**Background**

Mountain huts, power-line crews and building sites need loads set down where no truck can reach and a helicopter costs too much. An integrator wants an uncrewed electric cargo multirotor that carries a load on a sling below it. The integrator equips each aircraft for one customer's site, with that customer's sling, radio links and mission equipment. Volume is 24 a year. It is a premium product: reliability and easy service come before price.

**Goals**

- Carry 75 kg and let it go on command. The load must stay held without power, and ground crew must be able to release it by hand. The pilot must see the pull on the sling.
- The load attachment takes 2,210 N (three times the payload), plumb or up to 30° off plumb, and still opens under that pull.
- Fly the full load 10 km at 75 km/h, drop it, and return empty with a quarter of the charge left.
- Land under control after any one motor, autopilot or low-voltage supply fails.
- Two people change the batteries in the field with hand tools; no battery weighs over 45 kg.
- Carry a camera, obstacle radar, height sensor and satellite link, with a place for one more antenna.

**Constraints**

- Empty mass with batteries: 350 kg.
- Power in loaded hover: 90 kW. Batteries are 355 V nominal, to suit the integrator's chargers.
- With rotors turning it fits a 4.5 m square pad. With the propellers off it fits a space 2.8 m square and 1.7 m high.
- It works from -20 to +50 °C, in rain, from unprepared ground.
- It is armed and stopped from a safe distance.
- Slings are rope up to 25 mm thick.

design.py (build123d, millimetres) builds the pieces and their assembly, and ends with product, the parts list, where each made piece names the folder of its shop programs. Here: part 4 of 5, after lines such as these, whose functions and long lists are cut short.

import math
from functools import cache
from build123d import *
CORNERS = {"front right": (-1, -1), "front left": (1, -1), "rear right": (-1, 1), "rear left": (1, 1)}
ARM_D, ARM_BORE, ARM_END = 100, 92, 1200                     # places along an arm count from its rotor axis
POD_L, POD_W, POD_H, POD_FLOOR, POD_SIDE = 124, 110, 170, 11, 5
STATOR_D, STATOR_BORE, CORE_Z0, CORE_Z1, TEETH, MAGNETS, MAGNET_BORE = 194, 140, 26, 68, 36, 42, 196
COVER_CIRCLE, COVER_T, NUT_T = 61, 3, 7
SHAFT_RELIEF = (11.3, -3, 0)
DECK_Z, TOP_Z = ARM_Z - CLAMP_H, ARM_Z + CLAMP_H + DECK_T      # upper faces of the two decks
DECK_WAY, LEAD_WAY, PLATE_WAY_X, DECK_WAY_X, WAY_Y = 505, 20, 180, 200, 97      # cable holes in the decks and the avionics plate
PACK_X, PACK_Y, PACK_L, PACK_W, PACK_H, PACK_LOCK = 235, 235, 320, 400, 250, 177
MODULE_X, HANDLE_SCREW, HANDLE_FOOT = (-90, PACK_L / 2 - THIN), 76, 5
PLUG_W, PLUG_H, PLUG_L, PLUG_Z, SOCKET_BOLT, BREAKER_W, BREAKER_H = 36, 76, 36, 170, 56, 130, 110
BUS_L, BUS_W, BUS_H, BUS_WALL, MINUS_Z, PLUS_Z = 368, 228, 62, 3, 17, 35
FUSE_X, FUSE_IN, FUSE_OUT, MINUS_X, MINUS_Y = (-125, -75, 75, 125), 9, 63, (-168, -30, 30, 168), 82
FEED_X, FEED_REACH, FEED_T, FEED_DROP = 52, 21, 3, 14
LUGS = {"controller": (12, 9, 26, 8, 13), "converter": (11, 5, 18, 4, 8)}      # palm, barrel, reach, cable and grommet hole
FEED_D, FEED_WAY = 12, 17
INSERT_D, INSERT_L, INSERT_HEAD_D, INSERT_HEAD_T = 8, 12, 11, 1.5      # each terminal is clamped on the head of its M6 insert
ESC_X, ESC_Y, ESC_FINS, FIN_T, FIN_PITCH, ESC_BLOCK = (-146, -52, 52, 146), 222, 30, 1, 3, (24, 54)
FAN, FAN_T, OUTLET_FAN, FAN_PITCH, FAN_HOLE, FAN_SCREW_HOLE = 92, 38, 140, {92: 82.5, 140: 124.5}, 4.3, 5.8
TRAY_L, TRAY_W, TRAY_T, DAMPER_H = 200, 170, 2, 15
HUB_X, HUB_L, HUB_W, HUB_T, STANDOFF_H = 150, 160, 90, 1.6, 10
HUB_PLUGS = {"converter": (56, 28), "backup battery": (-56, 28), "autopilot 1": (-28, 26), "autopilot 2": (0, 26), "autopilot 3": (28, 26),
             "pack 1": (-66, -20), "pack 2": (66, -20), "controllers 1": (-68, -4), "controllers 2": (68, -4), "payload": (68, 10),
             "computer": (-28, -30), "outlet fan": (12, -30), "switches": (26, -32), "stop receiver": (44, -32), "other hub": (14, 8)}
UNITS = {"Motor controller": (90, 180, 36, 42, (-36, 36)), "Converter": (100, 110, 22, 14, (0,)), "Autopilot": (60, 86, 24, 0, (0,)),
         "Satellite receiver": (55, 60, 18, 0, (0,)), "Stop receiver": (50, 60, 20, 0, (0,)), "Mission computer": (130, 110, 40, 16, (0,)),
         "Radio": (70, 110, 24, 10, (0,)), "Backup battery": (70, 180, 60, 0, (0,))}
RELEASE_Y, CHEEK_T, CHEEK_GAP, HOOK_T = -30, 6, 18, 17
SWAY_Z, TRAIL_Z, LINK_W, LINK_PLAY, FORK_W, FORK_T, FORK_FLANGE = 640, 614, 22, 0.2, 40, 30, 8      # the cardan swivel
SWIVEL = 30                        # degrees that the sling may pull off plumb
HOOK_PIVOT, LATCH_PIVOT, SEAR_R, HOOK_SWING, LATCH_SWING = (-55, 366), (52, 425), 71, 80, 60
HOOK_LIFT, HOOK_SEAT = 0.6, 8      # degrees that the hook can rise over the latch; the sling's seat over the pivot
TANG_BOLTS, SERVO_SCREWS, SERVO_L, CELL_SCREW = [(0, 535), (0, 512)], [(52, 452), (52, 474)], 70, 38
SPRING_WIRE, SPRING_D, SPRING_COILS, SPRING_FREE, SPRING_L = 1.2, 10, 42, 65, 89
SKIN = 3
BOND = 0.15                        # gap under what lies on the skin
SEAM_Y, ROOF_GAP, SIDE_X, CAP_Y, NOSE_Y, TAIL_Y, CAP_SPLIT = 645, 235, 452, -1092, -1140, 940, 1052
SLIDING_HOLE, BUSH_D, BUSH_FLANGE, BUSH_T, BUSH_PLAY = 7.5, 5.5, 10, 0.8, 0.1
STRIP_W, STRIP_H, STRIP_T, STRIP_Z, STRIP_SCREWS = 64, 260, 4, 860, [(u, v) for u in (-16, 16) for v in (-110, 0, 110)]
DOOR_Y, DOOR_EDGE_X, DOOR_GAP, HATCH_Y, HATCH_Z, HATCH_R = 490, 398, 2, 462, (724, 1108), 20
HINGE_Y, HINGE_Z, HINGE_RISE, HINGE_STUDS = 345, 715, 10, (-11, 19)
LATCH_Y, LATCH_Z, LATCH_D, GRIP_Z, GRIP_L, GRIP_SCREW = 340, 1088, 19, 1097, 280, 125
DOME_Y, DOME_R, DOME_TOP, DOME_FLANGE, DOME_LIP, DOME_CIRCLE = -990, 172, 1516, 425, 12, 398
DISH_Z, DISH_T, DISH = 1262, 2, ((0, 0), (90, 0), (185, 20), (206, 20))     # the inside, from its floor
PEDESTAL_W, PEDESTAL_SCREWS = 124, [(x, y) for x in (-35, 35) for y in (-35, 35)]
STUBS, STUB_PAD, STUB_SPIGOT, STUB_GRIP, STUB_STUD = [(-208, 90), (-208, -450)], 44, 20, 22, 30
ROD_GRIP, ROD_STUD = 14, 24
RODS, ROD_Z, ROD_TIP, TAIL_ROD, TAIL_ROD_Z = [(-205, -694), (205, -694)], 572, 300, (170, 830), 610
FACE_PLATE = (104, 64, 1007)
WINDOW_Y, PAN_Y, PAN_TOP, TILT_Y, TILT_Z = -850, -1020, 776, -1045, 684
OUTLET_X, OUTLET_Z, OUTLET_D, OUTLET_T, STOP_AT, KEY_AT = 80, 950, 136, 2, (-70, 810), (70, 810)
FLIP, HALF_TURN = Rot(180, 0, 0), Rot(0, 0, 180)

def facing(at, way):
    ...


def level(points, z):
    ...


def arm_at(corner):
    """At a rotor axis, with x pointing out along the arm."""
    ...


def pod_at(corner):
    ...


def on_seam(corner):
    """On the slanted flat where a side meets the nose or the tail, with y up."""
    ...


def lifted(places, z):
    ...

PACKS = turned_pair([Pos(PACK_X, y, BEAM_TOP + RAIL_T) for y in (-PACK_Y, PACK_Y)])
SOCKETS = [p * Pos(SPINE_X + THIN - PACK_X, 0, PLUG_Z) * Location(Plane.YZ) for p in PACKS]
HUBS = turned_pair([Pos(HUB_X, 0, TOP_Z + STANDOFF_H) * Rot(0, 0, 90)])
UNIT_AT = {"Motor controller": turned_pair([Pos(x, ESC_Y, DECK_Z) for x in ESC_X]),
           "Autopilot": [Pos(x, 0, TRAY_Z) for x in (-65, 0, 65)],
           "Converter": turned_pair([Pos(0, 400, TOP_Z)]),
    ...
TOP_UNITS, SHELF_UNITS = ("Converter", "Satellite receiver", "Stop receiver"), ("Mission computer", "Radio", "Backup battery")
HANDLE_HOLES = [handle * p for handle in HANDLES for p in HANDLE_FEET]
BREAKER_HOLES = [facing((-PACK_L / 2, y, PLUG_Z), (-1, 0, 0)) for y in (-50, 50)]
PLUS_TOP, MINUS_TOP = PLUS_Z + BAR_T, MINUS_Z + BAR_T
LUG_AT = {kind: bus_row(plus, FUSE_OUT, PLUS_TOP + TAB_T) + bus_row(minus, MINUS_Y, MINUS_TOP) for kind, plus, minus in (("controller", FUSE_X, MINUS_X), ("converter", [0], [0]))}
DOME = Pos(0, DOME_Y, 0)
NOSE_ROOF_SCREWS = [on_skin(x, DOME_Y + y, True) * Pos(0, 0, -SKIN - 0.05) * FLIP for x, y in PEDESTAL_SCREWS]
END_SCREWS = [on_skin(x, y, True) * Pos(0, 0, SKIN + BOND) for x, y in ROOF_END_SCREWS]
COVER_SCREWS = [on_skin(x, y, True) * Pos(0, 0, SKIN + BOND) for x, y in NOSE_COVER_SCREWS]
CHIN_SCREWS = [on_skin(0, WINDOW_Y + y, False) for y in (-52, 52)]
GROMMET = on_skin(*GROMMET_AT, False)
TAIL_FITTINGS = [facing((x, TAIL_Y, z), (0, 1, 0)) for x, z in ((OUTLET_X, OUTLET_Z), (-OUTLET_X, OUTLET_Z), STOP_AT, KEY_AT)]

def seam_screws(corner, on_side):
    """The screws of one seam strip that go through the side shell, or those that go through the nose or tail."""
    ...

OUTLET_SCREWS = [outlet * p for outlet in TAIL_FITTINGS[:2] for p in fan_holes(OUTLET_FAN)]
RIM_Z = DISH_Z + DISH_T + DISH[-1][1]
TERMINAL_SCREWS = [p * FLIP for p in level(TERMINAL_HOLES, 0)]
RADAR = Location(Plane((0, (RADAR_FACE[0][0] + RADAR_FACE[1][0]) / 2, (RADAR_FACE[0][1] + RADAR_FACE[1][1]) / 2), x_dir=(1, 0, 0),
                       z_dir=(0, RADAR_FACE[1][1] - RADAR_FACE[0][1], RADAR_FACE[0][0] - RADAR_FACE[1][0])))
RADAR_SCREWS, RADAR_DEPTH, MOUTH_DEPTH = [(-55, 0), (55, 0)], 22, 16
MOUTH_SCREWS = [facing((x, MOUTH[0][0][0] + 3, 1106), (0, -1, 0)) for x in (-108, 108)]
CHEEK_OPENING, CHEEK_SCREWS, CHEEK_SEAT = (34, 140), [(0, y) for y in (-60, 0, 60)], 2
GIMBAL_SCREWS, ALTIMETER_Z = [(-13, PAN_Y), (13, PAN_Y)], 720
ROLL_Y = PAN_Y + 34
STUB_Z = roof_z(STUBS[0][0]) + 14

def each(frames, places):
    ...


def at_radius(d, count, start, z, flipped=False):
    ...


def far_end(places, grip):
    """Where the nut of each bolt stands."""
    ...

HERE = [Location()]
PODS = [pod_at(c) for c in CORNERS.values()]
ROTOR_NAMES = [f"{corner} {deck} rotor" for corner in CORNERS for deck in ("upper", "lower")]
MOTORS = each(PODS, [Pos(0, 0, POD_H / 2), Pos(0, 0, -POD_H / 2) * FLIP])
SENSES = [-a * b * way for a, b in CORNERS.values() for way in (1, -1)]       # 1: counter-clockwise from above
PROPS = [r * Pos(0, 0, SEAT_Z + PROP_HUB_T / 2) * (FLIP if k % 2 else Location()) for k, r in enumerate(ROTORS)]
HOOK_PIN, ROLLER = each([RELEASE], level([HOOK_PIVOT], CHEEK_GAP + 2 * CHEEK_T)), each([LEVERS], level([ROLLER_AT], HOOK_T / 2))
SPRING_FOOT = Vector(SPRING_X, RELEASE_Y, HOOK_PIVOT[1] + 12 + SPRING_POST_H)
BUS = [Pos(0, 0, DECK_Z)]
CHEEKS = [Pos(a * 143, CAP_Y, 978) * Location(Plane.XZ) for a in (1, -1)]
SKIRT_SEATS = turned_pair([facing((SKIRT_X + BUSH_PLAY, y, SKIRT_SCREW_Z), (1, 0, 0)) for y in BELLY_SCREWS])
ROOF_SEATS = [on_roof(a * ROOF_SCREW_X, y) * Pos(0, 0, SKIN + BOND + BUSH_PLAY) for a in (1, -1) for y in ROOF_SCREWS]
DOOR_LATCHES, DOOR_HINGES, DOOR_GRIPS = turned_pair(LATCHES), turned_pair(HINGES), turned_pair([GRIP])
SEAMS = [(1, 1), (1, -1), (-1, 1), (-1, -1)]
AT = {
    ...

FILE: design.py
    "Skirt bush": SKIRT_SEATS,
    "Skirt screw": lifted(SKIRT_SEATS, BUSH_T),
    "Seam strip": [on_seam(c) * Pos(0, 0, -SKIN - STRIP_T - 0.05) for c in SEAMS],
    "Seam screw": [p for side in (True, False) for c in SEAMS for p in lifted(seam_screws(c, side), 0.05)],
    "Roof bush": ROOF_SEATS,
    "Roof screw": lifted(ROOF_SEATS, BUSH_T),
    "Roof insert": lifted(END_SCREWS, -SKIN - 2 * BOND),
    "Roof end screw": lifted(END_SCREWS, 0.05),
    "Nose insert": lifted(COVER_SCREWS, -SKIN - 2 * BOND),
    "Nose cover screw": lifted(COVER_SCREWS, 0.05),
    "Pedestal screw": NOSE_ROOF_SCREWS,
    "Dome dish": [DOME * Pos(0, 0, DISH_Z + DISH_T)],
    "Satellite terminal": [DOME * Pos(0, 0, DISH_Z + DISH_T)],
    "Dish screw": each([DOME], level(PEDESTAL_SCREWS, DISH_Z + DISH_T)),
    "Terminal mount screw": each([DOME * Pos(0, 0, DISH_Z)], TERMINAL_SCREWS),
    "Dome": [DOME],
    "Dome screw": each([DOME], at_radius(DOME_CIRCLE, 12, 0, RIM_Z + SKIN)),
    "Dome nut": each([DOME], at_radius(DOME_CIRCLE, 12, 0, RIM_Z - DISH_T, True)),
    "Radar": [RADAR * Pos(0, 0, -RADAR_DEPTH)],
    "Radar screw": each([RADAR], level(RADAR_SCREWS, 0)),
    "Radar lid": [RADAR],
    "Face plate": [Pos(0, NOSE_Y + 2, FACE_PLATE[2]) * Location(Plane.XZ)],
    "Mouth screw": MOUTH_SCREWS,
    "Cheek frame": CHEEKS,
    "Cheek grille": lifted(CHEEKS, CHEEK_SEAT),
    "Cheek screw": each(CHEEKS, level(CHEEK_SCREWS, CHEEK_SEAT + 4)),
    "Chin insert": lifted(CHIN_SCREWS, -BOND),
    "Chin screw": lifted(CHIN_SCREWS, BOND + 3.05),
    "Altimeter": [Pos(0, WINDOW_Y, ALTIMETER_Z)],
    "Gimbal screw": level(GIMBAL_SCREWS, PAN_TOP + 4),
    "Grommet": [GROMMET],
    "Rod antenna": level(RODS, ROD_Z),
    "Tail antenna": level([TAIL_ROD], TAIL_ROD_Z),
    "Rod nut": level(RODS, ROD_Z + ROD_GRIP) + level([TAIL_ROD], TAIL_ROD_Z + ROD_GRIP),
    "Stub nut": far_end(level(STUBS, STUB_Z), STUB_GRIP),
    "Stub pad": [Pos(0, y, 0) for _, y in STUBS],
    "Stub antenna": level(STUBS, STUB_Z),
    "Hinge fixed leaf": DOOR_HINGES,
    "Hinge door leaf": DOOR_HINGES,
    "Hinge nut": each(DOOR_HINGES, [Pos(0, HINGE_STUDS[0], -SKIN - 0.05) * FLIP]) + each(DOOR_HINGES, [Pos(0, HINGE_STUDS[1], DOOR_GAP) * FLIP]),
    "Latch housing": DOOR_LATCHES,
    "Latch lever": DOOR_LATCHES,
    "Latch nut": far_end(DOOR_LATCHES, SKIN),
    "Latch cam": DOOR_LATCHES,
    "Cam screw": far_end(DOOR_LATCHES, 16.1),
    "Door grip": DOOR_GRIPS,
    "Grip screw": far_end(each(DOOR_GRIPS, level([(-GRIP_SCREW, 0), (GRIP_SCREW, 0)], 0)), SKIN),
    "Outlet grille": TAIL_FITTINGS[:2],
    "Outlet fan": lifted(TAIL_FITTINGS[:2], -SKIN),
    "Outlet screw": lifted(OUTLET_SCREWS, OUTLET_T),
    "Stop button": TAIL_FITTINGS[2:3],
    "Arming switch": TAIL_FITTINGS[3:],
    "Switch nut": far_end(TAIL_FITTINGS[2:], SKIN),
}


def copies(name, piece):
    return [p * piece for p in AT.get(name, HERE)]


# ---------------------------------------------------------------- pieces
AL5052, AL6061, AL6063, AL7075, ASA, PA12 = "aluminium 5052-H32", "aluminium 6061-T6", "aluminium 6063-T6", "aluminium 7075-T6", "ASA", "PA12"
WHITE, BLACK, DARK, BARE = "#ebe8ee paint", "#141416 paint", "#23272c anodised", "aluminium"
PALE, BRONZE, GOLD, CARBON, BLADE_BLACK = "#ddd3ac paint", "#8a6a3a paint", "#8a6a3a anodised", "#1b1c1f plastic", "#10151f plastic"
GIMBAL, LATCH = "three-axis camera gimbal 24 V 10 W with direct-drive motors and encoders", "quarter-turn latch 19 mm with friction detent"
ARM_TUBE, TRACK_ROLLER = "roll-wrapped carbon tube 100 x 92 with an outer glass ply at both ends, cut, drilled and sealed to order", "sealed needle track roller NATV5-PP 5 x 16 x 12"
SERVO = "geared servo 24 V, 7 N m rated, 14 N m stall, back-drivable, with a detent at shut and a position switch"


def made(folder, material, finish, **more):
    return {"folder": folder, "material": material, "finish": finish, **more}


def bought(name, finish=None, material=None, grams=None, threads=None):
    return {key: value for key, value in dict(bought=name, finish=finish, material=material, grams=grams, threads=threads).items() if value}


def thread(d, pitch, place, length, male=False):
    """It runs down the z axis of place."""
    return {"male": male, "d": d, "pitch": pitch, "from": list(place.position), "to": list((place * Pos(0, 0, -length)).position)}


PIECES = {
    "Skid": made("skid", AL6061, BLACK),
    "Skid plug": bought("ribbed rubber tube plug 48 x 3, domed", "black rubber", "rubber EPDM", 45),
    "Cross tube": made("cross_tube", AL6061, BLACK),
    "Skid tee": made("skid_tee", "aluminium A356", BLACK),
    "Tee bolt": bought("ISO4762 M6x75"),
    "Tee nut": bought("ISO7040 M6"),
    "Saddle": made("saddle", AL6061, BLACK),
    "Saddle screw": bought("ISO4762 M6x40"),
    "Saddle cap": made("saddle_cap", AL6061, BLACK),
    "Saddle bolt": bought("ISO4762 M8x50"),
    "Gear bracket": made("gear_bracket", AL6061, BARE),
    "Bracket screw": bought("ISO4762 M6x40"),
    "Bulkhead": made("bulkhead", AL5052, BLACK),
    "Beam": made("beam", AL6063, BARE),
    "Beam screw": bought("ISO4762 M6x20"),
    "Battery rail": made("battery_rail", AL6061, BARE),
    "Rail screw": bought("ISO10642 M5x16"),
    "Rail nut": bought("CLINCH M6"),
    "Post": made("post", AL6063, BARE),
    "Post bolt": bought("ISO4762 M6x70"),
    "Post screw": bought("ISO4762 M6x20"),
    "Spine": made("spine", AL5052, BARE),
    "Spine screw": bought("ISO4762 M5x10"),
    "Spine nut": bought("CLINCH M5"),
    "Spine bolt": bought("ISO4762 M5x55"),
    "Spine bolt nut": bought("ISO7040 M5"),
    "Pack socket": bought("blind-mate battery socket 500 V 350 A with signal pins, insert floating 2 mm", "orange plastic", "PBT-GF30", 300),
    "Socket screw": bought("ISO4762 M5x60"),
    "Socket nut": bought("ISO7040 M5"),
    "Pack guide": made("pack_guide", AL5052, BARE),
    "Guide screw": bought("ISO4762 M5x6"),
    "Nose shelf": made("nose_shelf", AL5052, BARE),
    "Shelf screw": bought("ISO4762 M5x8"),
    "Shelf nut": bought("CLINCH M5"),
    "Main deck": made("main_deck", AL7075, BLACK),
    "Deck bolt": bought("ISO4762 M6x16"),
    "Deck nut": bought("ISO7040 M6"),
    "Top deck": made("top_deck", AL7075, BLACK),
    "Spar": made("spar", AL6061, BARE),
    "Spar screw": bought("ISO4762 M5x10"),
    "Roof rail": made("roof_rail", AL6063, BARE),
    "Roof rail screw": bought("ISO4762 M5x14"),
    "Clamp block": made("clamp_block", AL6061, BARE),
    "Block screw": bought("ISO4762 M8x25"),
    "Clamp cap": made("clamp_cap", AL6061, BARE),
    "Clamp bolt": bought("ISO4762 M8x45"),
    "Root web": made("root_web", AL7075, BARE),
    "Root screw": bought("ISO4762 M6x16"),
    "Top deck screw": bought("ISO4762 M8x16"),
    "Arm pin": bought("ISO4762 M8x130"),
    "Arm pin nut": bought("ISO7040 M8"),
    "Arm tube A": bought(ARM_TUBE, CARBON, "carbon fibre", 2130),
    "Arm tube B": bought(ARM_TUBE, CARBON, "carbon fibre", 2130),
    "Collar front right": made("collar_front_right", PA12, WHITE),
    "Collar front left": made("collar_front_left", PA12, WHITE),
    "Collar rear right": made("collar_rear_right", PA12, WHITE),
    "Collar rear left": made("collar_rear_left", PA12, WHITE),
    "Collar insert": bought("INSERT M6x12"),
    "Collar screw": bought("ISO4026 M6x16"),
    "Collar seal": bought("EPDM sealing ring 97 x 114 x 10", "black rubber", "rubber EPDM", 28),
    "Pod sleeve": made("pod_sleeve", AL6061, PALE),
    "Pod box": made("pod_box", AL6061, PALE),
    "Sleeve screw": bought("ISO4762 M5x25"),
    "Sleeve bolt": bought("ISO4762 M6x140"),
    "Sleeve nut": bought("ISO7040 M6"),
    "Motor base": made("motor_base", AL6061, DARK),
    "Stator": bought("frameless outrunner stator 194 x 42, 36 slots, 400 V 45 A 18 kW, two PT1000", "copper", "electrical steel M270-35A", 3600),
    "Bearing outer": bought("ball bearing 6205-2RS C3", "steel", "bearing steel 100Cr6", 90),
    "Bearing inner": bought("ball bearing 6205-2RS C3", "steel", "bearing steel 100Cr6", 40),
    "Top bearing outer": bought("ball bearing 6007-2RS C3", "steel", "bearing steel 100Cr6", 105),
    "Top bearing inner": bought("ball bearing 6007-2RS C3", "steel", "bearing steel 100Cr6", 50),
    "Wave spring": {**bought("bearing preload wave spring for a 62 bore, 170 N at 3 high, 4.5 free", "stainless steel", "stainless spring steel 301", 3), "flexible": True},
    "Lock nut": bought("KM5 self-locking shaft nut M25x1.5", "steel", "steel C45", 28, [thread(25, 1.5, Location() * FLIP, NUT_T)]),
    "Bearing cover": made("bearing_cover", AL6061, DARK),
    "Cover screw": bought("ISO4762 M3x8"),
    "Motor screw": bought("ISO4762 M8x20"),
    "Motor shaft": made("motor_shaft", "alloy steel 42CrMo4", "zinc steel", threads=[thread(25, 1.5, Pos(0, 0, SHAFT_RELIEF[1]), 10, True)]),
    "Bell": made("bell", AL6061, DARK),
    "Rotor ring": made("rotor_ring", "mild steel S235", "#c4c5c7 paint"),
    "Ring screw": bought("ISO10642 M3x10"),
    "Magnet set": bought("frameless rotor magnet set 207 x 196 x 42, 42 poles N45SH", "nickel", "neodymium", 950),
    "Prop adapter": made("prop_adapter", AL7075, GOLD),
    "Adapter screw": bought("ISO4762 M6x35"),
    "Propeller CCW": bought("carbon propeller 63 x 26 in, counter-clockwise", BLADE_BLACK, "carbon fibre", 1350),
    "Propeller CW": bought("carbon propeller 63 x 26 in, clockwise", BLADE_BLACK, "carbon fibre", 1350),
    "Prop plate": made("prop_plate", AL7075, GOLD),
    "Prop bolt": bought("ISO4762 M8x55"),
    "Bus base": made("bus_base", PA12, "black plastic"),
    "Bus lid": made("bus_lid", PA12, "orange plastic"),
    "Pillar insert": bought("INSERT M4x8"),
    "Bus lid screw": bought("ISO4762 M4x10"),
    "Bus screw": bought("ISO4762 M4x12"),
    "Bus insert": bought("knurled heat-set insert M6 x 12 with head 11 x 1.5", "brass", "brass", 3, [thread(6, 1, Location(), INSERT_L)]),
    "Plus bar": made("plus_bar", "copper", "tin"),
    "Minus bar": made("minus_bar", "copper", "tin"),
    "Fuse": bought("bolt-in fuse 500 V DC 125 A", "white plastic", "ceramic", 45),
    "Converter fuse": bought("bolt-in fuse 500 V DC 6 A", "white plastic", "ceramic", 40),
    "Controller lug": bought("tubular cable lug 16 mm2, M6", "tin", "copper", 8),
    "Converter lug": bought("tubular cable lug 2.5 mm2, M6", "tin", "copper", 3),
    "Feed lug": bought("tubular cable lug 35 mm2, M6, 90 degrees", "tin", "copper", 18),
    "Terminal screw": bought("ISO4762 M6x16"),
    "Controller grommet": bought("rubber grommet 8 x 13 x 3", "black rubber", "rubber EPDM", 1),
    "Converter grommet": bought("rubber grommet 4 x 8 x 3", "black rubber", "rubber EPDM", 0.5),
    "Feed grommet": bought("rubber grommet 12 x 17 x 3", "black rubber", "rubber EPDM", 1.5),
    "Deck grommet": bought("rubber grommet 14 x 20 x 4", "black rubber", "rubber EPDM", 2),
    "Plate grommet": bought("rubber grommet 14 x 20 x 2", "black rubber", "rubber EPDM", 2),
    "Motor controller": bought("sealed sensorless motor controller 400 V, 60 A continuous, 120 A peak, with heat sink, two isolated CAN ports and a 24 V fan outlet",
                               "dark grey paint", "aluminium", 1900),
    "Converter": bought("isolated DC-DC converter 400 V to 24 V 300 W with OR-ing output", "aluminium", "aluminium", 520),
    "Autopilot": bought("autopilot 3 W with two 12-30 V inputs, four CAN ports, inertial unit, barometer and compass", "dark grey paint", "aluminium", 150),
    "Satellite receiver": bought("GNSS receiver 5 V 1 W with patch antenna and aerial socket", "black paint", "aluminium", 70),
    "Stop receiver": bought("radio emergency stop receiver 12-30 V 2 W with latching relay 5 A and built-in aerial", "yellow plastic", "PA6", 70),
    "Mission computer": bought("mission computer 40 W with two 12-30 V inputs and fused 24 V outlets", "black paint", "aluminium", 850),
    "Radio": bought("data and video radio 24 V 20 W", "aluminium", "aluminium", 260),
    "Backup battery": bought("backup battery 5S 18.5 V 10 Ah with charger, two fused outlets, on-off input, protection board and thermistor", "blue plastic", "aluminium", 1200),
    "Controller screw": bought("ISO4762 M4x8"),
    "Unit screw": bought("ISO4762 M4x8"),
    "Unit nut": bought("CLINCH M4"),
    "Fan": bought("fan 92 x 38, 24 V 30 W, IP68", "black plastic", "PBT-GF30", 250),
    "Fan holder": made("fan_holder", AL5052, BARE),
    "Fan screw": bought("TAPPING 5.5x16"),
    "Holder screw": bought("ISO4762 M4x8"),
    "Avionics plate": made("avionics_plate", AL5052, BARE),
    "Damper": bought("silicone gel bobbin mount 15 x 15 M4, 0.9 N/mm, for 0.1 to 0.3 kg", "light grey rubber", "silicone", 6,
                     [thread(4, 0.7, Location(), 6, True), thread(4, 0.7, Pos(0, 0, DAMPER_H), 6)]),
    "Damper nut": bought("CLINCH M4"),
    "Avionics tray": made("avionics_tray", AL5052, BARE),
    "Tray screw": bought("ISO4762 M4x6"),
    "Standoff": bought("STANDOFF M3x10"),
    "Hub board": made("hub_board", "FR4", "green plastic"),
    "Board screw": bought("ISO4762 M3x6"),
    "Battery case": made("battery_case", AL5052, BARE),
    "Cell module": bought("lithium pouch module 96S 355 V 30 Ah, 4 C continuous and 11 C for 10 s, with protection boards and thermistors", "blue plastic", "lithium cells", 36000,
                          [thread(6, 1, p, 16) for p in HANDLE_HOLES]),
    "Battery lid": made("battery_lid", AL5052, BARE),

    "Pack breaker": bought("battery disconnect unit 500 V 350 A: contactor with 12-30 V coil, precharge, fuse, shunt, insulation monitor, CAN and plug", "orange plastic", "PBT-GF30", 1300,
                           [thread(5, 0.8, p, 14) for p in BREAKER_HOLES]),
    "Pack handle": bought("bow handle 120 with feet for M6", "black paint", "aluminium", 55),
    "Handle screw": bought("ISO7380 M6x20"),
    "Carry loop": bought("sewn webbing carrying loop 24 x 110 on a steel plate with two 5.5 holes", "black plastic", "PA6", 30),
    "Loop screw": bought("ISO7380 M5x10"),
    "Loop nut": bought("CLINCH M5"),
    "Pack screw": bought("ISO7380 M5x10"),
    "Lid screw": bought("TAPPING 4.2x9.5"),
    "Pack lock screw": bought("ISO4762 M6x12"),
    "Swivel fork": made("swivel_fork", AL7075, BARE),
    "Swivel link": made("swivel_link", "phosphor bronze", "bronze"),
    "Swivel pin": bought("ISO7379 shoulder screw 10 x 40, M8", "zinc steel", "alloy steel", 40, [thread(8, 1.25, Pos(0, 0, -FORK_W), 13, True)]),
    "Swivel washer": bought("ISO7089 M8"),
    "Swivel nut": bought("ISO7040 M8"),
    "Load cell": bought("tension load cell 10 kN, 24 V with CAN amplifier, clevis and tang", "#8a6a3a paint", "aluminium 7075-T6", 380),
    "Cell screw": bought("ISO4762 M6x20"),
    "Release cheek": made("release_cheek", AL7075, BRONZE),
    "Load hook": made("load_hook", "alloy steel 42CrMo4", BRONZE),
    "Release latch": made("release_latch", "alloy steel 42CrMo4", BRONZE),
    "Roller hub": bought(TRACK_ROLLER, "steel", "bearing steel 100Cr6", 4),
    "Roller ring": bought(TRACK_ROLLER, "steel", "bearing steel 100Cr6", 11),
    "Roller pin": bought("ISO2338 5x16"),
    "Pull ring": bought("split ring 24 x 1.6", "stainless steel", "stainless spring steel 301", 1.2),
    "Spring post": bought("spring anchor post M4 x 10 with eye", "stainless steel", "stainless steel 304", 2, [thread(4, 0.7, Location(), 7, True)]),
    "Hook spring": made("hook_spring", "stainless steel 304", "stainless steel"),
    "Hook pin": bought("ISO7379 shoulder screw 10 x 30, M8", "zinc steel", "alloy steel", 34, [thread(8, 1.25, Pos(0, 0, -30), 13, True)]),
    "Hook washer": bought("ISO7089 M8"),
    "Hook nut": bought("ISO7040 M8"),
    "Stop pin": bought("ISO8752 spring pin 6 x 30", "stainless steel", "stainless spring steel", 5),
    "Anchor pin": bought("ISO8752 spring pin 6 x 30", "stainless steel", "stainless spring steel", 5),
    "Servo case": bought(SERVO, "black paint", "aluminium", 450, [thread(4, 0.7, p, 9) for p in level(SERVO_SCREWS, 0)]),
    "Servo output": bought(SERVO, "steel", "steel C45", 25),
    "Servo screw": bought("ISO4762 M4x12"),
    "Tang bolt": bought("ISO4762 M8x45"),
    "Tang nut": bought("ISO7040 M8"),
    "Belly plate": made("belly_plate", AL5052, BLACK),
    "Belly grommet": bought("rubber grommet strip for 1.5 sheet, cut to 1170", "black rubber", "rubber EPDM", 40),
    "Belly screw": bought("TAPPING 4.2x9.5"),
    "Skirt bush": bought("flanged spacer bush 4.3 x 5.5 x 3.1, flange 10", WHITE, "stainless steel 304", 0.6),
    "Skirt screw": bought("TAPPING 4.2x9.5", WHITE),
    "Left side": made("left_side", ASA, WHITE),
    "Right side": made("right_side", ASA, WHITE),
    "Nose shell": made("nose_shell", ASA, WHITE),
    "Tail shell": made("tail_shell", ASA, WHITE),
    "Roof cover": made("roof_cover", ASA, WHITE),
    "Nose cover": made("nose_cover", ASA, WHITE),
    "Nose insert": bought("INSERT M4x4"),
    "Nose cover screw": bought("ISO7380 M4x8", WHITE),
    "Left door": made("left_door", ASA, WHITE),
    "Right door": made("right_door", ASA, WHITE),
    "Left door seal": bought("soft EPDM foam strip 8 x 3, self-adhesive", "black rubber", "EPDM foam", 6),
    "Right door seal": bought("soft EPDM foam strip 8 x 3, self-adhesive", "black rubber", "EPDM foam", 6),
    "Seam strip": made("seam_strip", AL5052, BARE),
    "Seam screw": bought("ISO7380 M4x8", WHITE),
    "Roof bush": bought("flanged spacer bush 4.3 x 5.5 x 6.25, flange 10", WHITE, "stainless steel 304", 0.9),
    "Roof screw": bought("ISO7380 M4x12", WHITE),
    "Roof insert": bought("INSERT M4x4"),
    "Roof end screw": bought("ISO7380 M4x8", WHITE),
    "Pedestal": made("pedestal", PA12, WHITE),
    "Pedestal screw": bought("TAPPING 4.2x16"),
    "Hump": made("hump", PA12, WHITE),
    "Dome dish": made("dome_dish", AL5052, WHITE),
    "Satellite terminal": bought("satellite terminal 24 V 30 W", "light grey paint", "aluminium", 1600, [thread(4, 0.7, p, 10) for p in TERMINAL_SCREWS]),
    "Dish screw": bought("TAPPING 4.2x19"),
    "Terminal mount screw": bought("ISO7380 M4x10"),
    "Dome": made("dome", ASA, "#f1ecf6 plastic"),
    "Dome screw": bought("ISO7380 M4x8", WHITE),
    "Dome nut": bought("CLINCH M4"),
    "Brow cap": made("brow_cap", PA12, WHITE),
    "Mouth grille": made("mouth_grille", PA12, "black plastic"),
    "Mouth screw": bought("TAPPING 4.2x25"),
    "Face cap": made("face_cap", PA12, WHITE),
    "Radar": bought("obstacle radar 24 V 4 W", "black plastic", "PBT-GF30", 130),
    "Radar screw": bought("TAPPING 4.2x32", WHITE),
    "Radar lid": made("radar_lid", PA12, WHITE),
    "Face plate": made("face_plate", ASA, "#d3d3da plastic"),
    "Cheek frame": made("cheek_frame", PA12, "black plastic"),
    "Cheek grille": made("cheek_grille", PA12, "black plastic"),
    "Cheek screw": bought("TAPPING 4.2x13"),
    "Sensor plate": made("sensor_plate", PA12, "black plastic"),
    "Chin insert": bought("INSERT M4x4"),
    "Chin screw": bought("ISO7380 M4x8", BLACK),
    "Altimeter": bought("laser altimeter 5 V 1 W", "black paint", "aluminium", 60),
    "Gimbal seat": made("gimbal_seat", PA12, WHITE),
    "Gimbal screw": bought("ISO4762 M4x10"),
    "Gimbal base": bought(GIMBAL, WHITE, "aluminium", 90, [thread(4, 0.7, p, 8) for p in level(GIMBAL_SCREWS, PAN_TOP)]),
    "Gimbal arm": bought(GIMBAL, WHITE, "aluminium", 90),
    "Gimbal fork": bought(GIMBAL, WHITE, "aluminium", 130),
    "Camera": bought(GIMBAL, WHITE, "aluminium", 220),
    "Right rod boss": made("right_rod_boss", PA12, WHITE),
    "Left rod boss": made("left_rod_boss", PA12, WHITE),
    "Tail rod boss": made("tail_rod_boss", PA12, WHITE),
    "Grommet": bought("rubber grommet 5 x 10 x 3", "black rubber", "rubber EPDM", 1),
    "Rod antenna": bought("rod antenna 270 mm, M12 stud", "grey plastic", "glass fibre", 70, [thread(12, 1.75, Pos(0, 0, ROD_STUD), ROD_STUD, True)]),
    "Tail antenna": bought("rod antenna 130 mm, M12 stud", "light grey plastic", "glass fibre", 40, [thread(12, 1.75, Pos(0, 0, ROD_STUD), ROD_STUD, True)]),
    "Stub pad": made("stub_pad", PA12, WHITE),
    "Spare pad": made("spare_pad", PA12, WHITE),
    "Stub antenna": bought("helical GNSS antenna, M8 stud", "#2c2d31 plastic", "ASA", 40, [thread(8, 1.25, Location(), STUB_STUD, True)]),
    "Stub nut": bought("ISO4035 M8"),
    "Rod nut": bought("ISO4035 M12"),
    "Hinge fixed leaf": bought("stud torque hinge 48 x 45 M5, 2.5 N m", "black paint", "zinc", 45, [thread(5, 0.8, Pos(0, HINGE_STUDS[0], 0), 11, True)]),
    "Hinge door leaf": bought("stud torque hinge 48 x 45 M5, 2.5 N m", "black paint", "zinc", 45, [thread(5, 0.8, Pos(0, HINGE_STUDS[1], DOOR_GAP + SKIN), 11, True)]),
    "Hinge nut": bought("ISO7040 M5"),
    "Latch housing": bought(LATCH, WHITE, "zinc", 25, [thread(LATCH_D, 1, Location(), 13, True)]),
    "Latch lever": bought(LATCH, "light grey paint", "zinc", 60, [thread(4, 0.7, Pos(0, 0, -15.9) * FLIP, 10)]),
    "Latch nut": bought("panel nut M19x1", "zinc steel", "steel", 7, [thread(LATCH_D, 1, FLIP, 4)]),
    "Latch cam": bought("cranked latch cam 32 mm, 7 mm square", "zinc steel", "steel", 17),
    "Cam screw": bought("flange screw M4x8", "zinc steel", "steel", 2, [thread(4, 0.7, Location(), 8, True)]),
    "Door grip": made("door_grip", PA12, WHITE),
    "Grip screw": bought("TAPPING 4.2x13"),
    "Outlet grille": made("outlet_grille", ASA, "black plastic"),
    "Outlet fan": bought("fan 140 x 38, 24 V 55 W, IP68", "black plastic", "PBT-GF30", 470),
    "Outlet screw": bought("TAPPING 5.5x16"),
    "Stop button": bought("emergency stop button 22 mm, two poles, 24 V 6 A", "red plastic", "PA6", 45, [thread(22, 1.5, Location(), 14, True)]),
    "Arming switch": bought("key switch 22 mm, off - on - enabled, three poles, 24 V 6 A", "black plastic", "PA6", 50, [thread(22, 1.5, Location(), 14, True)]),
    "Switch nut": bought("panel nut M22x1.5", "black plastic", "PA6", 2, [thread(22, 1.5, FLIP, 5)]),
}


# ---------------------------------------------------------------- bodies, joints and joins
def named(name, numbers=None):
    return [f"{name}-{k + 1}" for k in (range(len(AT.get(name, HERE))) if numbers is None else numbers)]


def share(name, k, of):
    """The copies of a piece that belong to the kth of several like groups."""
    count = len(AT[name]) // of
    return named(name, range(k * count, (k + 1) * count))


def place_of(copy):
    name, _, number = copy.rpartition("-")
    return AT.get(name, HERE)[int(number) - 1]


def way(place, local=(0, 0, 1)):
    return [round(v, 5) for v in (place * Pos(*local)).position - place.position]


def propeller(k):
    return f"Propeller {'CCW' if SENSES[k] > 0 else 'CW'}-{SENSES[:k + 1].count(SENSES[k])}"


def arm_tube(k):
    return ("Arm tube B-1", "Arm tube A-1", "Arm tube A-2", "Arm tube B-2")[k]


def hinge(name, on, place, **more):
    return {"name": name, "type": "hinge", "on": on, "moves": name, "at": list(place.position), "axis": way(place), **more}


def parked(side):
    """The turns that lay the blades of one side's lower rotors fore and aft, clear of the door."""
    blades = {name: way(p, (1, 0, 0)) for name, p in zip(ROTOR_NAMES, PROPS) if side in name and "lower" in name}
    return {name: round(90 - math.degrees(math.atan2(y, x))) % 180 for name, (x, y, _) in blades.items()}


SIDES = ("left", "right")
LATCH_NAMES = [f"{side} latch {k}" for side in SIDES for k in (1, 2)]
TURNING = ("Motor shaft", "Bearing inner", "Top bearing inner", "Lock nut", "Bell", "Rotor ring", "Ring screw", "Magnet set", "Prop adapter", "Adapter screw", "Prop plate", "Prop bolt")
HANGING = ("Release cheek", "Tang bolt", "Tang nut", "Servo case", "Servo screw", "Hook pin", "Hook washer", "Hook nut", "Stop pin", "Anchor pin", "Hook spring")
BODIES = {"airframe": ["Main deck-1"],
          **{name: [c for piece in TURNING for c in share(piece, k, 8)] + [propeller(k)] for k, name in enumerate(ROTOR_NAMES)},
          "release sway": ["Swivel link-1"],
          "release trail": ["Load cell-1", "Swivel pin-2", "Swivel washer-2", "Swivel nut-2", *[c for piece in HANGING for c in named(piece)]],
          "release latch": ["Release latch-1", "Servo output-1", "Roller hub-1", "Roller pin-1", "Pull ring-1"], "latch roller": ["Roller ring-1"],
          "load hook": ["Load hook-1", "Spring post-1"],
          "camera pan": ["Gimbal arm-1"], "camera roll": ["Gimbal fork-1"], "camera tilt": ["Camera-1"],
          **{f"{side} door": [f"{side.title()} door-1", *share("Hinge nut", k + 2, 4),
                              *[c for piece in ("Hinge door leaf", "Latch housing", "Latch nut", "Door grip", "Grip screw") for c in share(piece, k, 2)]] for k, side in enumerate(SIDES)},
          **{name: [f"{piece}-{k + 1}" for piece in ("Latch lever", "Latch cam", "Cam screw")] for k, name in enumerate(LATCH_NAMES)}}
JOINTS = [*[hinge(name, "airframe", p) for name, p in zip(ROTOR_NAMES, PROPS)],
          hinge("release sway", "airframe", facing((0, RELEASE_Y, SWAY_Z), (0, 1, 0)), range=[-SWIVEL, SWIVEL], holds_by="load"),
          hinge("release trail", "release sway", facing((0, RELEASE_Y, TRAIL_Z), (1, 0, 0)), range=[-SWIVEL, SWIVEL], holds_by="load"),
          hinge("release latch", "release trail", facing((LATCH_PIVOT[0], RELEASE_Y, LATCH_PIVOT[1]), (0, -1, 0)), range=[0, LATCH_SWING]),
          hinge("latch roller", "release latch", ROLLER[0]),
          hinge("load hook", "release trail", facing((HOOK_PIVOT[0], RELEASE_Y, HOOK_PIVOT[1]), (0, 1, 0)), range=[-HOOK_LIFT, HOOK_SWING],
                after={"release latch": LATCH_SWING}, holds_by=["Roller ring-1", "Load hook-1"]),
          hinge("camera pan", "airframe", Pos(0, PAN_Y, PAN_TOP - 20), range=[-45, 45]),
          hinge("camera roll", "camera pan", facing((0, ROLL_Y + 5, TILT_Z), (0, 1, 0)), range=[-20, 20]),
          hinge("camera tilt", "camera roll", facing((0, TILT_Y, TILT_Z), (1, 0, 0)), range=[-15, 90]),
          *[hinge(f"{side} door", "airframe", facing((a * (SIDE_X + HINGE_RISE), 0, HINGE_Z), (0, a, 0)), range=[0, 180],
                  after={f"{side} latch 1": 90, f"{side} latch 2": 90, **parked(side)}, holds_by=[f"Latch cam-{2 - a}", f"{side.title()} side-1"]) for a, side in zip((1, -1), SIDES)],
          *[hinge(name, f"{SIDES[k // 2]} door", DOOR_LATCHES[k], holds_by=[f"Latch housing-{k + 1}", f"Latch lever-{k + 1}"]) for k, name in enumerate(LATCH_NAMES)]]
STOPS = [{"joint": "load hook", "at": -HOOK_LIFT, "between": ["Load hook-1", "Stop pin-1"]}, {"joint": "load hook", "at": HOOK_SWING, "between": ["Load hook-1", "Stop pin-2"]},
         *[{"joint": f"{side} door", "at": 180, "between": [f"Hinge door leaf-{2 * k + 1}", f"Hinge fixed leaf-{2 * k + 1}"]} for k, side in enumerate(SIDES)]]
SPRINGS = [{"copy": "Hook spring-1", "from": ["load hook", list(SPRING_FOOT)], "to": ["release trail", list(SPRING_FOOT + (0, 0, SPRING_L))]}]
DRIVES = [*[{"joint": name, "by": [f"Stator-{k + 1}", f"Magnet set-{k + 1}"], "rated": 70, "peak": 137, "speed": 2700 * 6} for k, name in enumerate(ROTOR_NAMES)],
          {"joint": "release latch", "by": ["Servo case-1", "Servo output-1"], "rated": 7, "peak": 14, "speed": 120},
          *[{"joint": f"camera {axis}", "by": by, "rated": 0.15, "peak": 0.3, "speed": 180} for axis, by in
            (("pan", ["Gimbal base-1", "Gimbal arm-1"]), ("roll", ["Gimbal arm-1", "Gimbal fork-1"]), ("tilt", ["Gimbal fork-1", "Camera-1"]))]]


def pairs(first, second, how):
    """Each copy of first, joined to the copy of second that carries it."""
    a, b = named(first), named(second)
    return [[c, b[k * len(b) // len(a)], how] for k, c in enumerate(a)]


JOINS = [*pairs("Stator", "Motor base", "glue"), *pairs("Magnet set", "Rotor ring", "glue"), *pairs("Rotor ring", "Bell", "glue"),
         *pairs("Bearing outer", "Motor base", "press"), *pairs("Bearing inner", "Motor shaft", "press"), *pairs("Top bearing inner", "Motor shaft", "press"),
         *[[f"Pod sleeve-{k + 1}", arm_tube(k), "glue"] for k in range(4)],
         *[[f"{half}-{k + 1}", arm_tube(k // 2), "clamp"] for half in ("Clamp block", "Clamp cap") for k in range(8)],
         *pairs("Saddle", "Cross tube", "clamp"), *pairs("Saddle cap", "Cross tube", "clamp"),
         *pairs("Shelf nut", "Nose shelf", "press"), *pairs("Rail nut", "Battery rail", "press"), *pairs("Dome nut", "Dome dish", "press"), *pairs("Bus insert", "Bus base", "press"),
         *pairs("Pillar insert", "Bus base", "press"), *pairs("Spine nut", "Spine", "press"), *pairs("Chin insert", "Nose shell", "press"), *pairs("Nose insert", "Nose shell", "press"),
         *pairs("Standoff", "Avionics plate", "press"), *pairs("Damper nut", "Avionics plate", "press"),
         *[[nut, "Avionics tray-1" if k < 6 else "Nose shelf-1", "press"] for k, nut in enumerate(named("Unit nut"))],
         *[[insert, "Nose shell-1" if place_of(insert).position.Y < 0 else "Tail shell-1", "press"] for insert in named("Roof insert")],
         *[[insert, f"Collar {corner}-1", "press"] for k, corner in enumerate(CORNERS) for insert in share("Collar insert", k, 4)],
         *[[f"Collar seal-{k + 1}", f"Collar {corner}-1", "glue"] for k, corner in enumerate(CORNERS)],
         *pairs("Skid plug", "Skid", "press"), *pairs("Cell module", "Battery case", "glue"), *pairs("Loop nut", "Battery case", "press"),
         *[[pin, cheek, "press"] for pin in named("Stop pin") + named("Anchor pin") for cheek in named("Release cheek")],
         *pairs("Roller pin", "Release latch", "press"), *pairs("Pull ring", "Release latch", "linked"),
         *[[c, "Nose shell-1", "glue"] for piece in ("Brow cap", "Face cap", "Cheek frame", "Gimbal seat", "Left rod boss", "Right rod boss") for c in named(piece)],
         *pairs("Hump", "Nose cover", "glue"), *pairs("Spare pad", "Roof cover", "glue"), *pairs("Face plate", "Face cap", "glue"), *pairs("Altimeter", "Sensor plate", "glue"),
         *pairs("Tail rod boss", "Tail shell", "glue"), *[[f"{side.title()} door seal-1", f"{side.title()} side-1", "glue"] for side in SIDES], *pairs("Stub pad", "Roof cover", "glue")]


# ---------------------------------------------------------------- order of assembly
UP, DOWN, FORE, AFT = (0, 0, 1), (0, 0, -1), (0, -1, 0), (0, 1, 0)


def put(what, come=UP, travel=60):
    """One step; what is a piece's name, or a list of copies."""
    return [{"put": named(what) if isinstance(what, str) else what, "from": list(come), "travel": travel}]


def drive(what, travel=40, local=UP):
    """Steps that bring each copy in along its own axis, like ways together."""
    ways = {}
    for c in named(what) if isinstance(what, str) else what:
        ways.setdefault(tuple(way(place_of(c), local)), []).append(c)
    return [step for come, group in ways.items() for step in put(group, come, travel)]


def from_below(what, drop):
    """Screws and nuts under the deck come in from the nearer side, and rise into place."""
    return [{"put": [c for c in named(what) if place_of(c).position.X * a > 0], "path": [[0, 0, -drop], [a * 450, 0, 0]]} for a in (1, -1)]


def group(name, steps, come, travel):
    return [{"group": name, "steps": steps}, *put([f"@{name}"], come, travel)]


def motor_steps(k):
    def mine(piece):
        return share(piece, k, 8)

    out, back = way(MOTORS[k]), way(MOTORS[k], DOWN)
    shaft = put(mine("Motor shaft")) + put(mine("Top bearing outer") + mine("Top bearing inner"), back, 90)
    core = (put(mine("Motor base")) + put(mine("Stator"), out, 80) + put(mine("Wave spring"), out, 30) + group(f"shaft {k + 1}", shaft, out, 100)
            + put(mine("Bearing outer") + mine("Bearing inner"), back, 40) + put(mine("Lock nut"), back, 20) + put(mine("Bearing cover"), back, 20) + drive(mine("Cover screw"), 20))
    bell = put(mine("Rotor ring")) + put(mine("Magnet set"), back, 80) + put(mine("Bell"), out, 20) + drive(mine("Ring screw"), 15)
    return (group(f"motor {k + 1}", core, out, 40) + drive(mine("Motor screw"), 100) + group(f"bell {k + 1}", bell, out, 110)
            + put(mine("Prop adapter"), out, 20) + drive(mine("Adapter screw"), 50))


def pod_steps(k, corner):
    out = way(PODS[k], (1, 0, 0))
    pod = put(share("Pod box", k, 4)) + put(share("Pod sleeve", k, 4), way(PODS[k], (-1, 0, 0)), 20) + drive(share("Sleeve screw", k, 4))
    return (put([f"Collar {corner}-1"], out, 950) + put(share("Collar seal", k, 4), out, 750) + drive(share("Collar insert", k, 4), 20)
            + drive(share("Collar screw", k, 4), 30) + group(f"pod {k + 1}", pod, out, 110) + drive(share("Sleeve bolt", k, 4), 150) + drive(share("Sleeve nut", k, 4), 25))


def pack_steps(k):
    def mine(piece):
        return share(piece, k, 4)

    out = way(PACKS[k], (1, 0, 0))
    lid = put(mine("Battery lid")) + [{"put": mine("Pack breaker"), "path": [[60 * v for v in out], [0, 0, -260]]}] + drive(mine("Pack screw"), 20)
    pack = (put(mine("Battery case")) + drive(mine("Loop nut"), 15) + put(mine("Cell module"), UP, 260) + group(f"lid {k + 1}", lid, UP, 260) + drive(mine("Lid screw"), 20)
            + put(mine("Pack handle"), out, 20) + drive(mine("Handle screw"), 30) + drive(mine("Carry loop"), 20) + drive(mine("Loop screw"), 20))
    return group(f"pack {k + 1}", pack, out, 480) + drive(mine("Pack lock screw"), 20)


def door_steps(k, side):
    def mine(piece):
        return share(piece, k, 2)

    out = (1 - 2 * k, 0, 0)
    steps = put([f"{side.title()} door-1"]) + drive(mine("Door grip"), 20) + drive(mine("Grip screw"), 20)
    for housing, lever in zip(mine("Latch housing"), mine("Latch lever")):
        steps += drive([housing, lever], 30)
    steps += drive(mine("Latch nut"), 20)
    for leaves in zip(mine("Hinge fixed leaf"), mine("Hinge door leaf")):
        steps += put(list(leaves), out, 20)
    return steps + drive(share("Hinge nut", k + 2, 4), 20)


def side_steps(k, side):
    out = (1 - 2 * k, 0, 0)
    steps = (put([f"{side.title()} side-1"]) + put(f"{side.title()} door seal", out, 20) + drive(share("Seam strip", k, 2), 20, DOWN) + drive(share("Seam screw", k, 4), 20)
             + group(f"{side} door", door_steps(k, side), out, 120) + drive(share("Hinge nut", k, 4), 20)
             + drive(share("Latch cam", k, 2), 20, DOWN) + drive(share("Cam screw", k, 2), 20))
    return group(f"{side} side", steps, out, 420) + drive(share("Skirt bush", k, 2), 15) + drive(share("Skirt screw", k, 2), 20)


def rod_steps(k, post, rod):
    return group(post.lower(), put(post) + put([rod], DOWN, 30) + put([f"Rod nut-{k + 1}"], UP, 130), DOWN, 80)


def terminals(plus):
    """The lugs and screws of the upper (plus) or the lower side of the bus."""
    def mine(piece):
        return [c for c in named(piece) if (place_of(c).position.Z > DECK_Z + PLUS_Z) == plus]

    return put(mine("Controller lug") + mine("Converter lug") + mine("Feed lug"), UP, 70) + drive(mine("Terminal screw"), 50)


def fan_steps(k):
    return group(f"fans {k + 1}", put(share("Fan holder", k, 2)) + put(share("Fan", k, 2), DOWN) + drive(share("Fan screw", k, 2), 25), UP, 60)


LATCH_STEPS = (put("Release latch") + put(["Roller hub-1", "Roller ring-1"], DOWN, 25) + drive("Roller pin", 25) + [{"put": named("Pull ring"), "in_place": "opened"}])
RELEASE_STEPS = (put(["Release cheek-1"]) + put(["Servo case-1", "Servo output-1"], AFT, 50) + drive("Servo screw", 20) + put("Stop pin", FORE, 40) + put("Anchor pin", FORE, 40)
                 + group("hook", put("Load hook") + drive("Spring post", 15), FORE, 40) + group("latch", LATCH_STEPS, FORE, 50) + put("Hook spring", FORE, 30)
                 + put(["Release cheek-2"], FORE, 20) + drive("Hook pin", 50) + drive("Hook washer", 20) + drive("Hook nut", 20))
BUS_STEPS = (put("Bus base") + drive("Bus insert", 50) + drive("Pillar insert", 15)
             + [step for kind in ("Controller", "Converter", "Feed") for step in drive(f"{kind} grommet", 15, DOWN)])
DECK_STEPS = (put("Main deck") + put("Spar") + drive("Spar screw", 20) + put("Pack guide", DOWN, 20) + drive("Guide screw", 20) + put(named("Deck grommet")[:4], DOWN, 15)
              + group("bus", BUS_STEPS, UP, 30) + drive("Bus screw", 20))
AVIONICS_STEPS = put("Avionics plate") + drive("Damper nut", 15) + put("Standoff", DOWN, 20) + put("Plate grommet", DOWN, 15)
GIMBAL_STEPS = put("Gimbal seat") + put(["Gimbal base-1", "Gimbal arm-1", "Gimbal fork-1", "Camera-1"], DOWN, 90) + drive("Gimbal screw", 20)
SHELF_STEPS = (put("Nose shelf") + drive("Shelf nut", 15) + drive(named("Unit nut")[6:], 15) + put("Mission computer") + put("Radio") + put("Backup battery") + drive(named("Unit screw")[-6:], 80))
DOME_STEPS = (put("Dome dish") + drive("Dome nut", 15) + put("Pedestal", DOWN, 30) + drive("Dish screw", 25) + put("Satellite terminal") + drive("Terminal mount screw", 110)
              + put("Dome", UP, 220) + drive("Dome screw", 15))
NOSE_STEPS = (put("Nose shell") + drive("Nose insert", 15) + group("nose cover", put("Nose cover") + put("Hump"), UP, 60) + drive("Nose cover screw", 15)
              + group("dome", DOME_STEPS, UP, 90) + drive("Pedestal screw", 25) + drive("Grommet", 15) + put("Face cap", FORE, 40) + put("Brow cap", FORE, 40)
              + put("Mouth grille", FORE, 60) + drive("Mouth screw", 35) + put("Cheek frame", FORE, 120) + put("Cheek grille", FORE, 120) + drive("Cheek screw", 20)
              + put("Face plate", FORE, 90) + drive("Radar") + drive("Radar lid", 30) + drive("Radar screw")
              + group("gimbal", GIMBAL_STEPS, DOWN, 90) + drive("Chin insert", 15)
              + group("altimeter", put("Sensor plate") + put("Altimeter", UP, 50), DOWN, 90) + drive("Chin screw", 15)
              + rod_steps(0, "Right rod boss", "Rod antenna-1") + rod_steps(1, "Left rod boss", "Rod antenna-2"))
TAIL_STEPS = (put("Tail shell") + put("Outlet fan", FORE, 320) + drive("Outlet grille", 20) + drive("Outlet screw", 20) + drive("Stop button") + drive("Arming switch") + drive("Switch nut")
              + rod_steps(2, "Tail rod boss", "Tail antenna-1"))
ORDER = [
    *put("Skid"), *put("Skid plug", UP, 30), *put("Cross tube"), *drive(named("Skid tee", range(0, 8, 2)), 40, (1, 0, 0)), *drive(named("Skid tee", range(1, 8, 2)), 40, (1, 0, 0)),
    *drive("Tee bolt", 90), *drive("Tee nut", 20), *put("Saddle"), *put("Saddle cap", DOWN), *drive("Saddle bolt", 60), *put("Bulkhead"),
    *drive("Gear bracket", 120, (1, 0, 0)), *drive("Saddle screw", 50), *put("Beam", DOWN, 200), *drive("Beam screw", 30), *drive("Bracket screw", 50),
    *[step for k in range(4) for step in group(f"rail {k + 1}", put(share("Battery rail", k, 4)) + drive(share("Rail nut", k, 4), 15), UP, 360)], *drive("Rail screw", 25),
    *put("Post"), *drive("Post bolt", 80), *[step for k in range(2) for step in group(f"spine {k + 1}", put(share("Spine", k, 2)) + drive(share("Spine nut", k, 2), 10), UP, 400)],
    *drive(share("Spine screw", 0, 2), 20), *drive("Spine bolt", 65), *drive("Spine bolt nut", 20), *drive("Pack socket"), *drive("Socket screw", 70), *drive("Socket nut", 20),
    *group("shelf", SHELF_STEPS, FORE, 200), *drive("Shelf screw", 20),
    *group("deck", DECK_STEPS, UP, 100), *drive("Deck bolt", 25), *drive("Deck nut", 15), *drive("Post screw", 25), *drive(share("Spine screw", 1, 2), 20),
    *put("Minus bar"), *terminals(False), *put("Plus bar"), *put("Fuse"), *put("Converter fuse"), *terminals(True), *put("Bus lid", UP, 20), *drive("Bus lid screw", 20),
    *put("Clamp block"), *from_below("Block screw", 35), *put([arm_tube(k) for k in range(4)], UP, 120), *put("Clamp cap"), *drive("Clamp bolt", 80),
    *drive("Arm pin", 140), *from_below("Arm pin nut", 30), *put("Root web", UP, 120), *drive("Root screw", 20),
    *group("top deck", put("Top deck") + put(named("Deck grommet")[4:], DOWN, 15), UP, 40), *drive("Top deck screw", 20), *put("Roof rail"), *drive("Roof rail screw", 25),
    *put("Motor controller", UP, 180), *drive("Controller screw", 20), *fan_steps(0), *fan_steps(1), *group("avionics", AVIONICS_STEPS, UP, 60), *drive("Holder screw", 20),
    *put("Damper"), *group("tray", put("Avionics tray") + drive(named("Unit nut")[:6], 15), UP, 60), *drive("Tray screw", 20),
    *put("Autopilot"), *[step for name in TOP_UNITS for step in put(name)], *drive(named("Unit screw")[:-6], 20), *put("Hub board"), *drive("Board screw", 20),
    *put("Swivel fork", DOWN), *drive("Cell screw", 30),
    *[step for k, piece in enumerate(("Swivel link", "Load cell")) for step in
      put(piece, DOWN) + drive(share("Swivel pin", k, 2), 60) + drive(share("Swivel washer", k, 2), 20) + drive(share("Swivel nut", k, 2), 20)],
    *put("Belly plate", DOWN, 200), *put("Belly grommet", DOWN, 70), *drive("Belly screw", 20),
    *group("release", RELEASE_STEPS, DOWN, 70), *drive("Tang bolt", 55), *drive("Tang nut", 20),
    *[step for k in range(4) for step in pack_steps(k)],
    *[step for k, side in enumerate(SIDES) for step in side_steps(k, side)],
    *group("nose", NOSE_STEPS, FORE, 400), *group("tail", TAIL_STEPS, AFT, 100), *drive(share("Seam screw", 1, 2), 20), *drive("Roof insert", 15),
    *group("roof", put("Roof cover") + put("Spare pad") + put("Stub pad") + put("Stub antenna", UP, 40) + drive("Stub nut", 20), UP, 100),
    *drive("Roof bush", 15), *drive("Roof screw", 20), *drive("Roof end screw", 20),
    *[step for k, corner in enumerate(CORNERS) for step in pod_steps(k, corner)],
    *[step for k in range(8) for step in motor_steps(k)],
    *[step for k in range(8) for step in put([propeller(k)], way(MOTORS[k]), 30) + drive(share("Prop plate", k, 8), 20) + drive(share("Prop bolt", k, 8), 65)]]


def spin(turns):
    return {name: 360 * turns * sense for name, sense in zip(ROTOR_NAMES, SENSES)}


SHOW = [{"move": {**spin(1), "camera pan": 40, "camera roll": 12}, "seconds": 1.5},
        {"move": {**spin(4), "camera pan": -30, "camera roll": -12, "camera tilt": 40}, "seconds": 1.5, "steady": True},
        {"move": {**spin(6), "camera pan": 0, "camera roll": 0, "camera tilt": 85, "release latch": LATCH_SWING}, "seconds": 1, "steady": True},
        {"move": {**spin(8), "load hook": HOOK_SWING}, "seconds": 1, "steady": True},
        {"move": {**spin(9), "load hook": 0}, "seconds": 0.7, "steady": True},
        {"move": {**spin(10), "camera tilt": 0, "release latch": 0}, "seconds": 1}]


# ---------------------------------------------------------------- cables
def cable(d, finish, *corners, hanging=0):
    """A lead that runs straight from corner to corner, and rounds each at 3.3 diameters. So many of its last corners hang on the release."""
    bodies = ["airframe"] * (len(corners) - hanging) + ["release trail"] * hanging
    corners = [Vector(c) for c in corners]
    runs = [(q - p).normalized() for p, q in zip(corners, corners[1:])]
    points = [(bodies[0], corners[0], runs[0])]
    for body, corner, before, after in zip(bodies[1:], corners[1:], runs, runs[1:]):
        half = math.radians(before.get_angle(after)) / 2
        back = max(3.3 * d * math.tan(half), d)
        points.append((body, corner - before * back, before))
        if half > 0.5:
            points.append((body, corner + (after - before).normalized() * back * math.tan(half / 2), (before + after).normalized()))
        points.append((body, corner + after * back, after))
    points.append((bodies[-1], corners[-1], runs[-1]))
    return {"d": d, "finish": finish, "through": [[body, [round(v, 2) for v in p], [round(v, 4) for v in run]] for body, p, run in points]}


def plug(a, name, up_to):
    """The first two corners of a lead that rises from a plug of the left (a = 1) or the right (a = -1) hub."""
    p = (HUBS[a < 0] * Pos(*HUB_PLUGS[name], HUB_T)).position
    return [tuple(p), (p.X, p.Y, up_to)]


def unit_plug(name, k, across, up_to):
    """The last two corners of a lead that comes down on a boxed unit's plug."""
    _, length, height, _, _ = UNITS[name]
    p = (UNIT_AT[name][k] * Pos(across, length / 2 - 11, height + 6)).position
    return [(p.X, p.Y, up_to), tuple(p)]


RED, ORANGE, SHEATH = "#c8401c rubber", "orange rubber", "black rubber"
LANE_Z, LOW_Z, HIGH_Z, UNDER_Z = TOP_Z + 15, TOP_Z + 41, TOP_Z + 72, DECK_Z - 45
LANES, LANE_END, RISER_Y, RISER_IN = (222, 230, 238), 440, 692, 160      # along the roof rails, and down beyond the decks
ESC_IN, ESC_OUT = ESC_Y - UNITS["Motor controller"][1] / 2, ESC_Y + UNITS["Motor controller"][1] / 2


def motor_leads(corner, up):
    """Three phases and the temperature lead of one motor: from its controller, through the arm, out of the pod's side and into the winding."""
    a, b = corner
    leads = []
    for d, finish, shift, lane, rise, angle in ((7, RED, 10, 12, 15, 45), (7, RED, 0, 21, 15, 55), (7, RED, -10, 30, 15, 65), (3, SHEATH, 22, -14, 15, -50)):
        x, side, end = a * (ESC_X[3 if up > 0 else 2] + shift), a * b, Vector(88, 0).rotate(Axis.Z, angle)
        leads.append(cable(d, finish, (x, b * ESC_OUT, DECK_Z + 22), (x, b * (ESC_OUT + 45 + shift), DECK_Z + 30 + 7 * up),
                           (arm_at(corner) * Pos(-ARM_END - 62 - (1.2 + 0.5 * up) * (max(lane, 8) - 21), side * lane, up * rise)).position,
                           *[(pod_at(corner) * Pos(u, side * v, up * w)).position
                             for u, v, w in ((end.X + 6, lane, rise), (end.X, end.Y, rise + 5), (end.X, end.Y, POD_H / 2 + CORE_Z0 - 6))]))
    return leads


def down_from(a, name, b, shift):
    """From a hub's plug through the avionics plate at its front (b = -1) or rear end, and on through the main deck."""
    x, y = a * DECK_WAY_X, b * WAY_Y + shift
    return [*plug(a, name, LOW_Z), (a * PLATE_WAY_X + 2 * a, y, LOW_Z), (a * PLATE_WAY_X + 2 * a, y, TOP_Z - 18), (x, y, TOP_Z - 46), (x, y, UNDER_Z)]


def pack_leads(k):
    """Plus, minus and the signal lead of one pack."""
    socket = SOCKETS[k].position
    a, b = int(math.copysign(1, socket.X)), int(math.copysign(1, socket.Y))
    side = socket.Y - b * (PLUG_W / 2 + 6)
    feeds = ((FUSE_IN + FEED_REACH, PLUS_TOP, socket.Z - 20), (MINUS_Y - FEED_REACH, MINUS_TOP, socket.Z + 15))
    return [*[cable(FEED_D, ORANGE, (a * FEED_X, b * y, DECK_Z + top - FEED_DROP), (a * FEED_X, b * y, z), (a * FEED_X, side, z)) for y, top, z in feeds],
            cable(5, SHEATH, *down_from(a, f"pack {1 + (a == b)}", b, 3 * b), (a * 34, b * 150, UNDER_Z), (a * 34, b * 150, socket.Z + 34), (a * 34, side, socket.Z + 34))]


def module_leads(pack):
    """Plus, minus and the monitor lead, from a pack's disconnect unit to its cells."""
    x, end, side = 22 - PACK_L / 2, MODULE_X[0], BREAKER_W / 2
    routes = ([(FEED_D, ORANGE, (x, b * side, PLUG_Z), (x, b * 150, PLUG_Z), (end, b * 150, PLUG_Z)) for b in (1, -1)]
              + [(3, SHEATH, (x, 0, PLUG_Z + BREAKER_H / 2), (x, 0, 243), (30, 0, 243), (30, 0, 230))])
    return [cable(d, finish, *[(pack * Pos(p)).position for p in corners]) for d, finish, *corners in routes]


def lug_end(kind, lug):
    _, barrel, reach, _, _ = LUGS[kind]
    return (BUS[0] * lug * Pos(0, reach, barrel / 2)).position


def controller_leads(b):
    """The feeds and fan leads of a row of controllers, and the two CAN lines that run from one to the next."""
    z, middle = DECK_Z + ESC_BLOCK[1], ESC_IN + ESC_BLOCK[0] / 2
    ends = [lug_end("controller", lug) for lug in LUG_AT["controller"] if lug.position.Y * b > 0]
    leads = [cable(LUGS["controller"][3], ORANGE, p, (p.X, b * ESC_IN, p.Z)) for p in ends]
    leads += [cable(3, SHEATH, (x, b * (ESC_Y - FAN / 2), TOP_Z - FAN_T / 2), (x, b * middle, TOP_Z - FAN_T / 2), (x, b * middle, z)) for x in ESC_X]
    for a in (1, -1):
        x, y, way_x = a * (ESC_X[3] + 30), b * (middle - 6 * a), a * (PLATE_WAY_X - 4)
        leads.append(cable(4, SHEATH, *plug(a, f"controllers {1 + (a == b)}", LOW_Z + 7), (way_x, b * WAY_Y, LOW_Z + 7), (way_x, b * WAY_Y, z + 33), (x, y, z + 33), (x, y, z)))
        leads += [cable(4, SHEATH, (p + 30, y, z), (p + 30, y, z + 20), (q - 30, y, z + 20), (q - 30, y, z)) for p, q in zip(ESC_X, ESC_X[1:])]
    return leads


def along(lane, b, start=None):
    """Along a roof rail toward the nose (b = -1) or the tail, and in to where it drops."""
    x = lane - math.copysign(RISER_IN, lane)
    return [*([(lane, b * start, LANE_Z)] if start else []), (lane, b * LANE_END, LANE_Z), (x, b * (LANE_END + RISER_IN), LANE_Z), (x, b * RISER_Y, LANE_Z)]


def riser(lane, b, z):
    return lane - math.copysign(RISER_IN, lane), b * RISER_Y, z
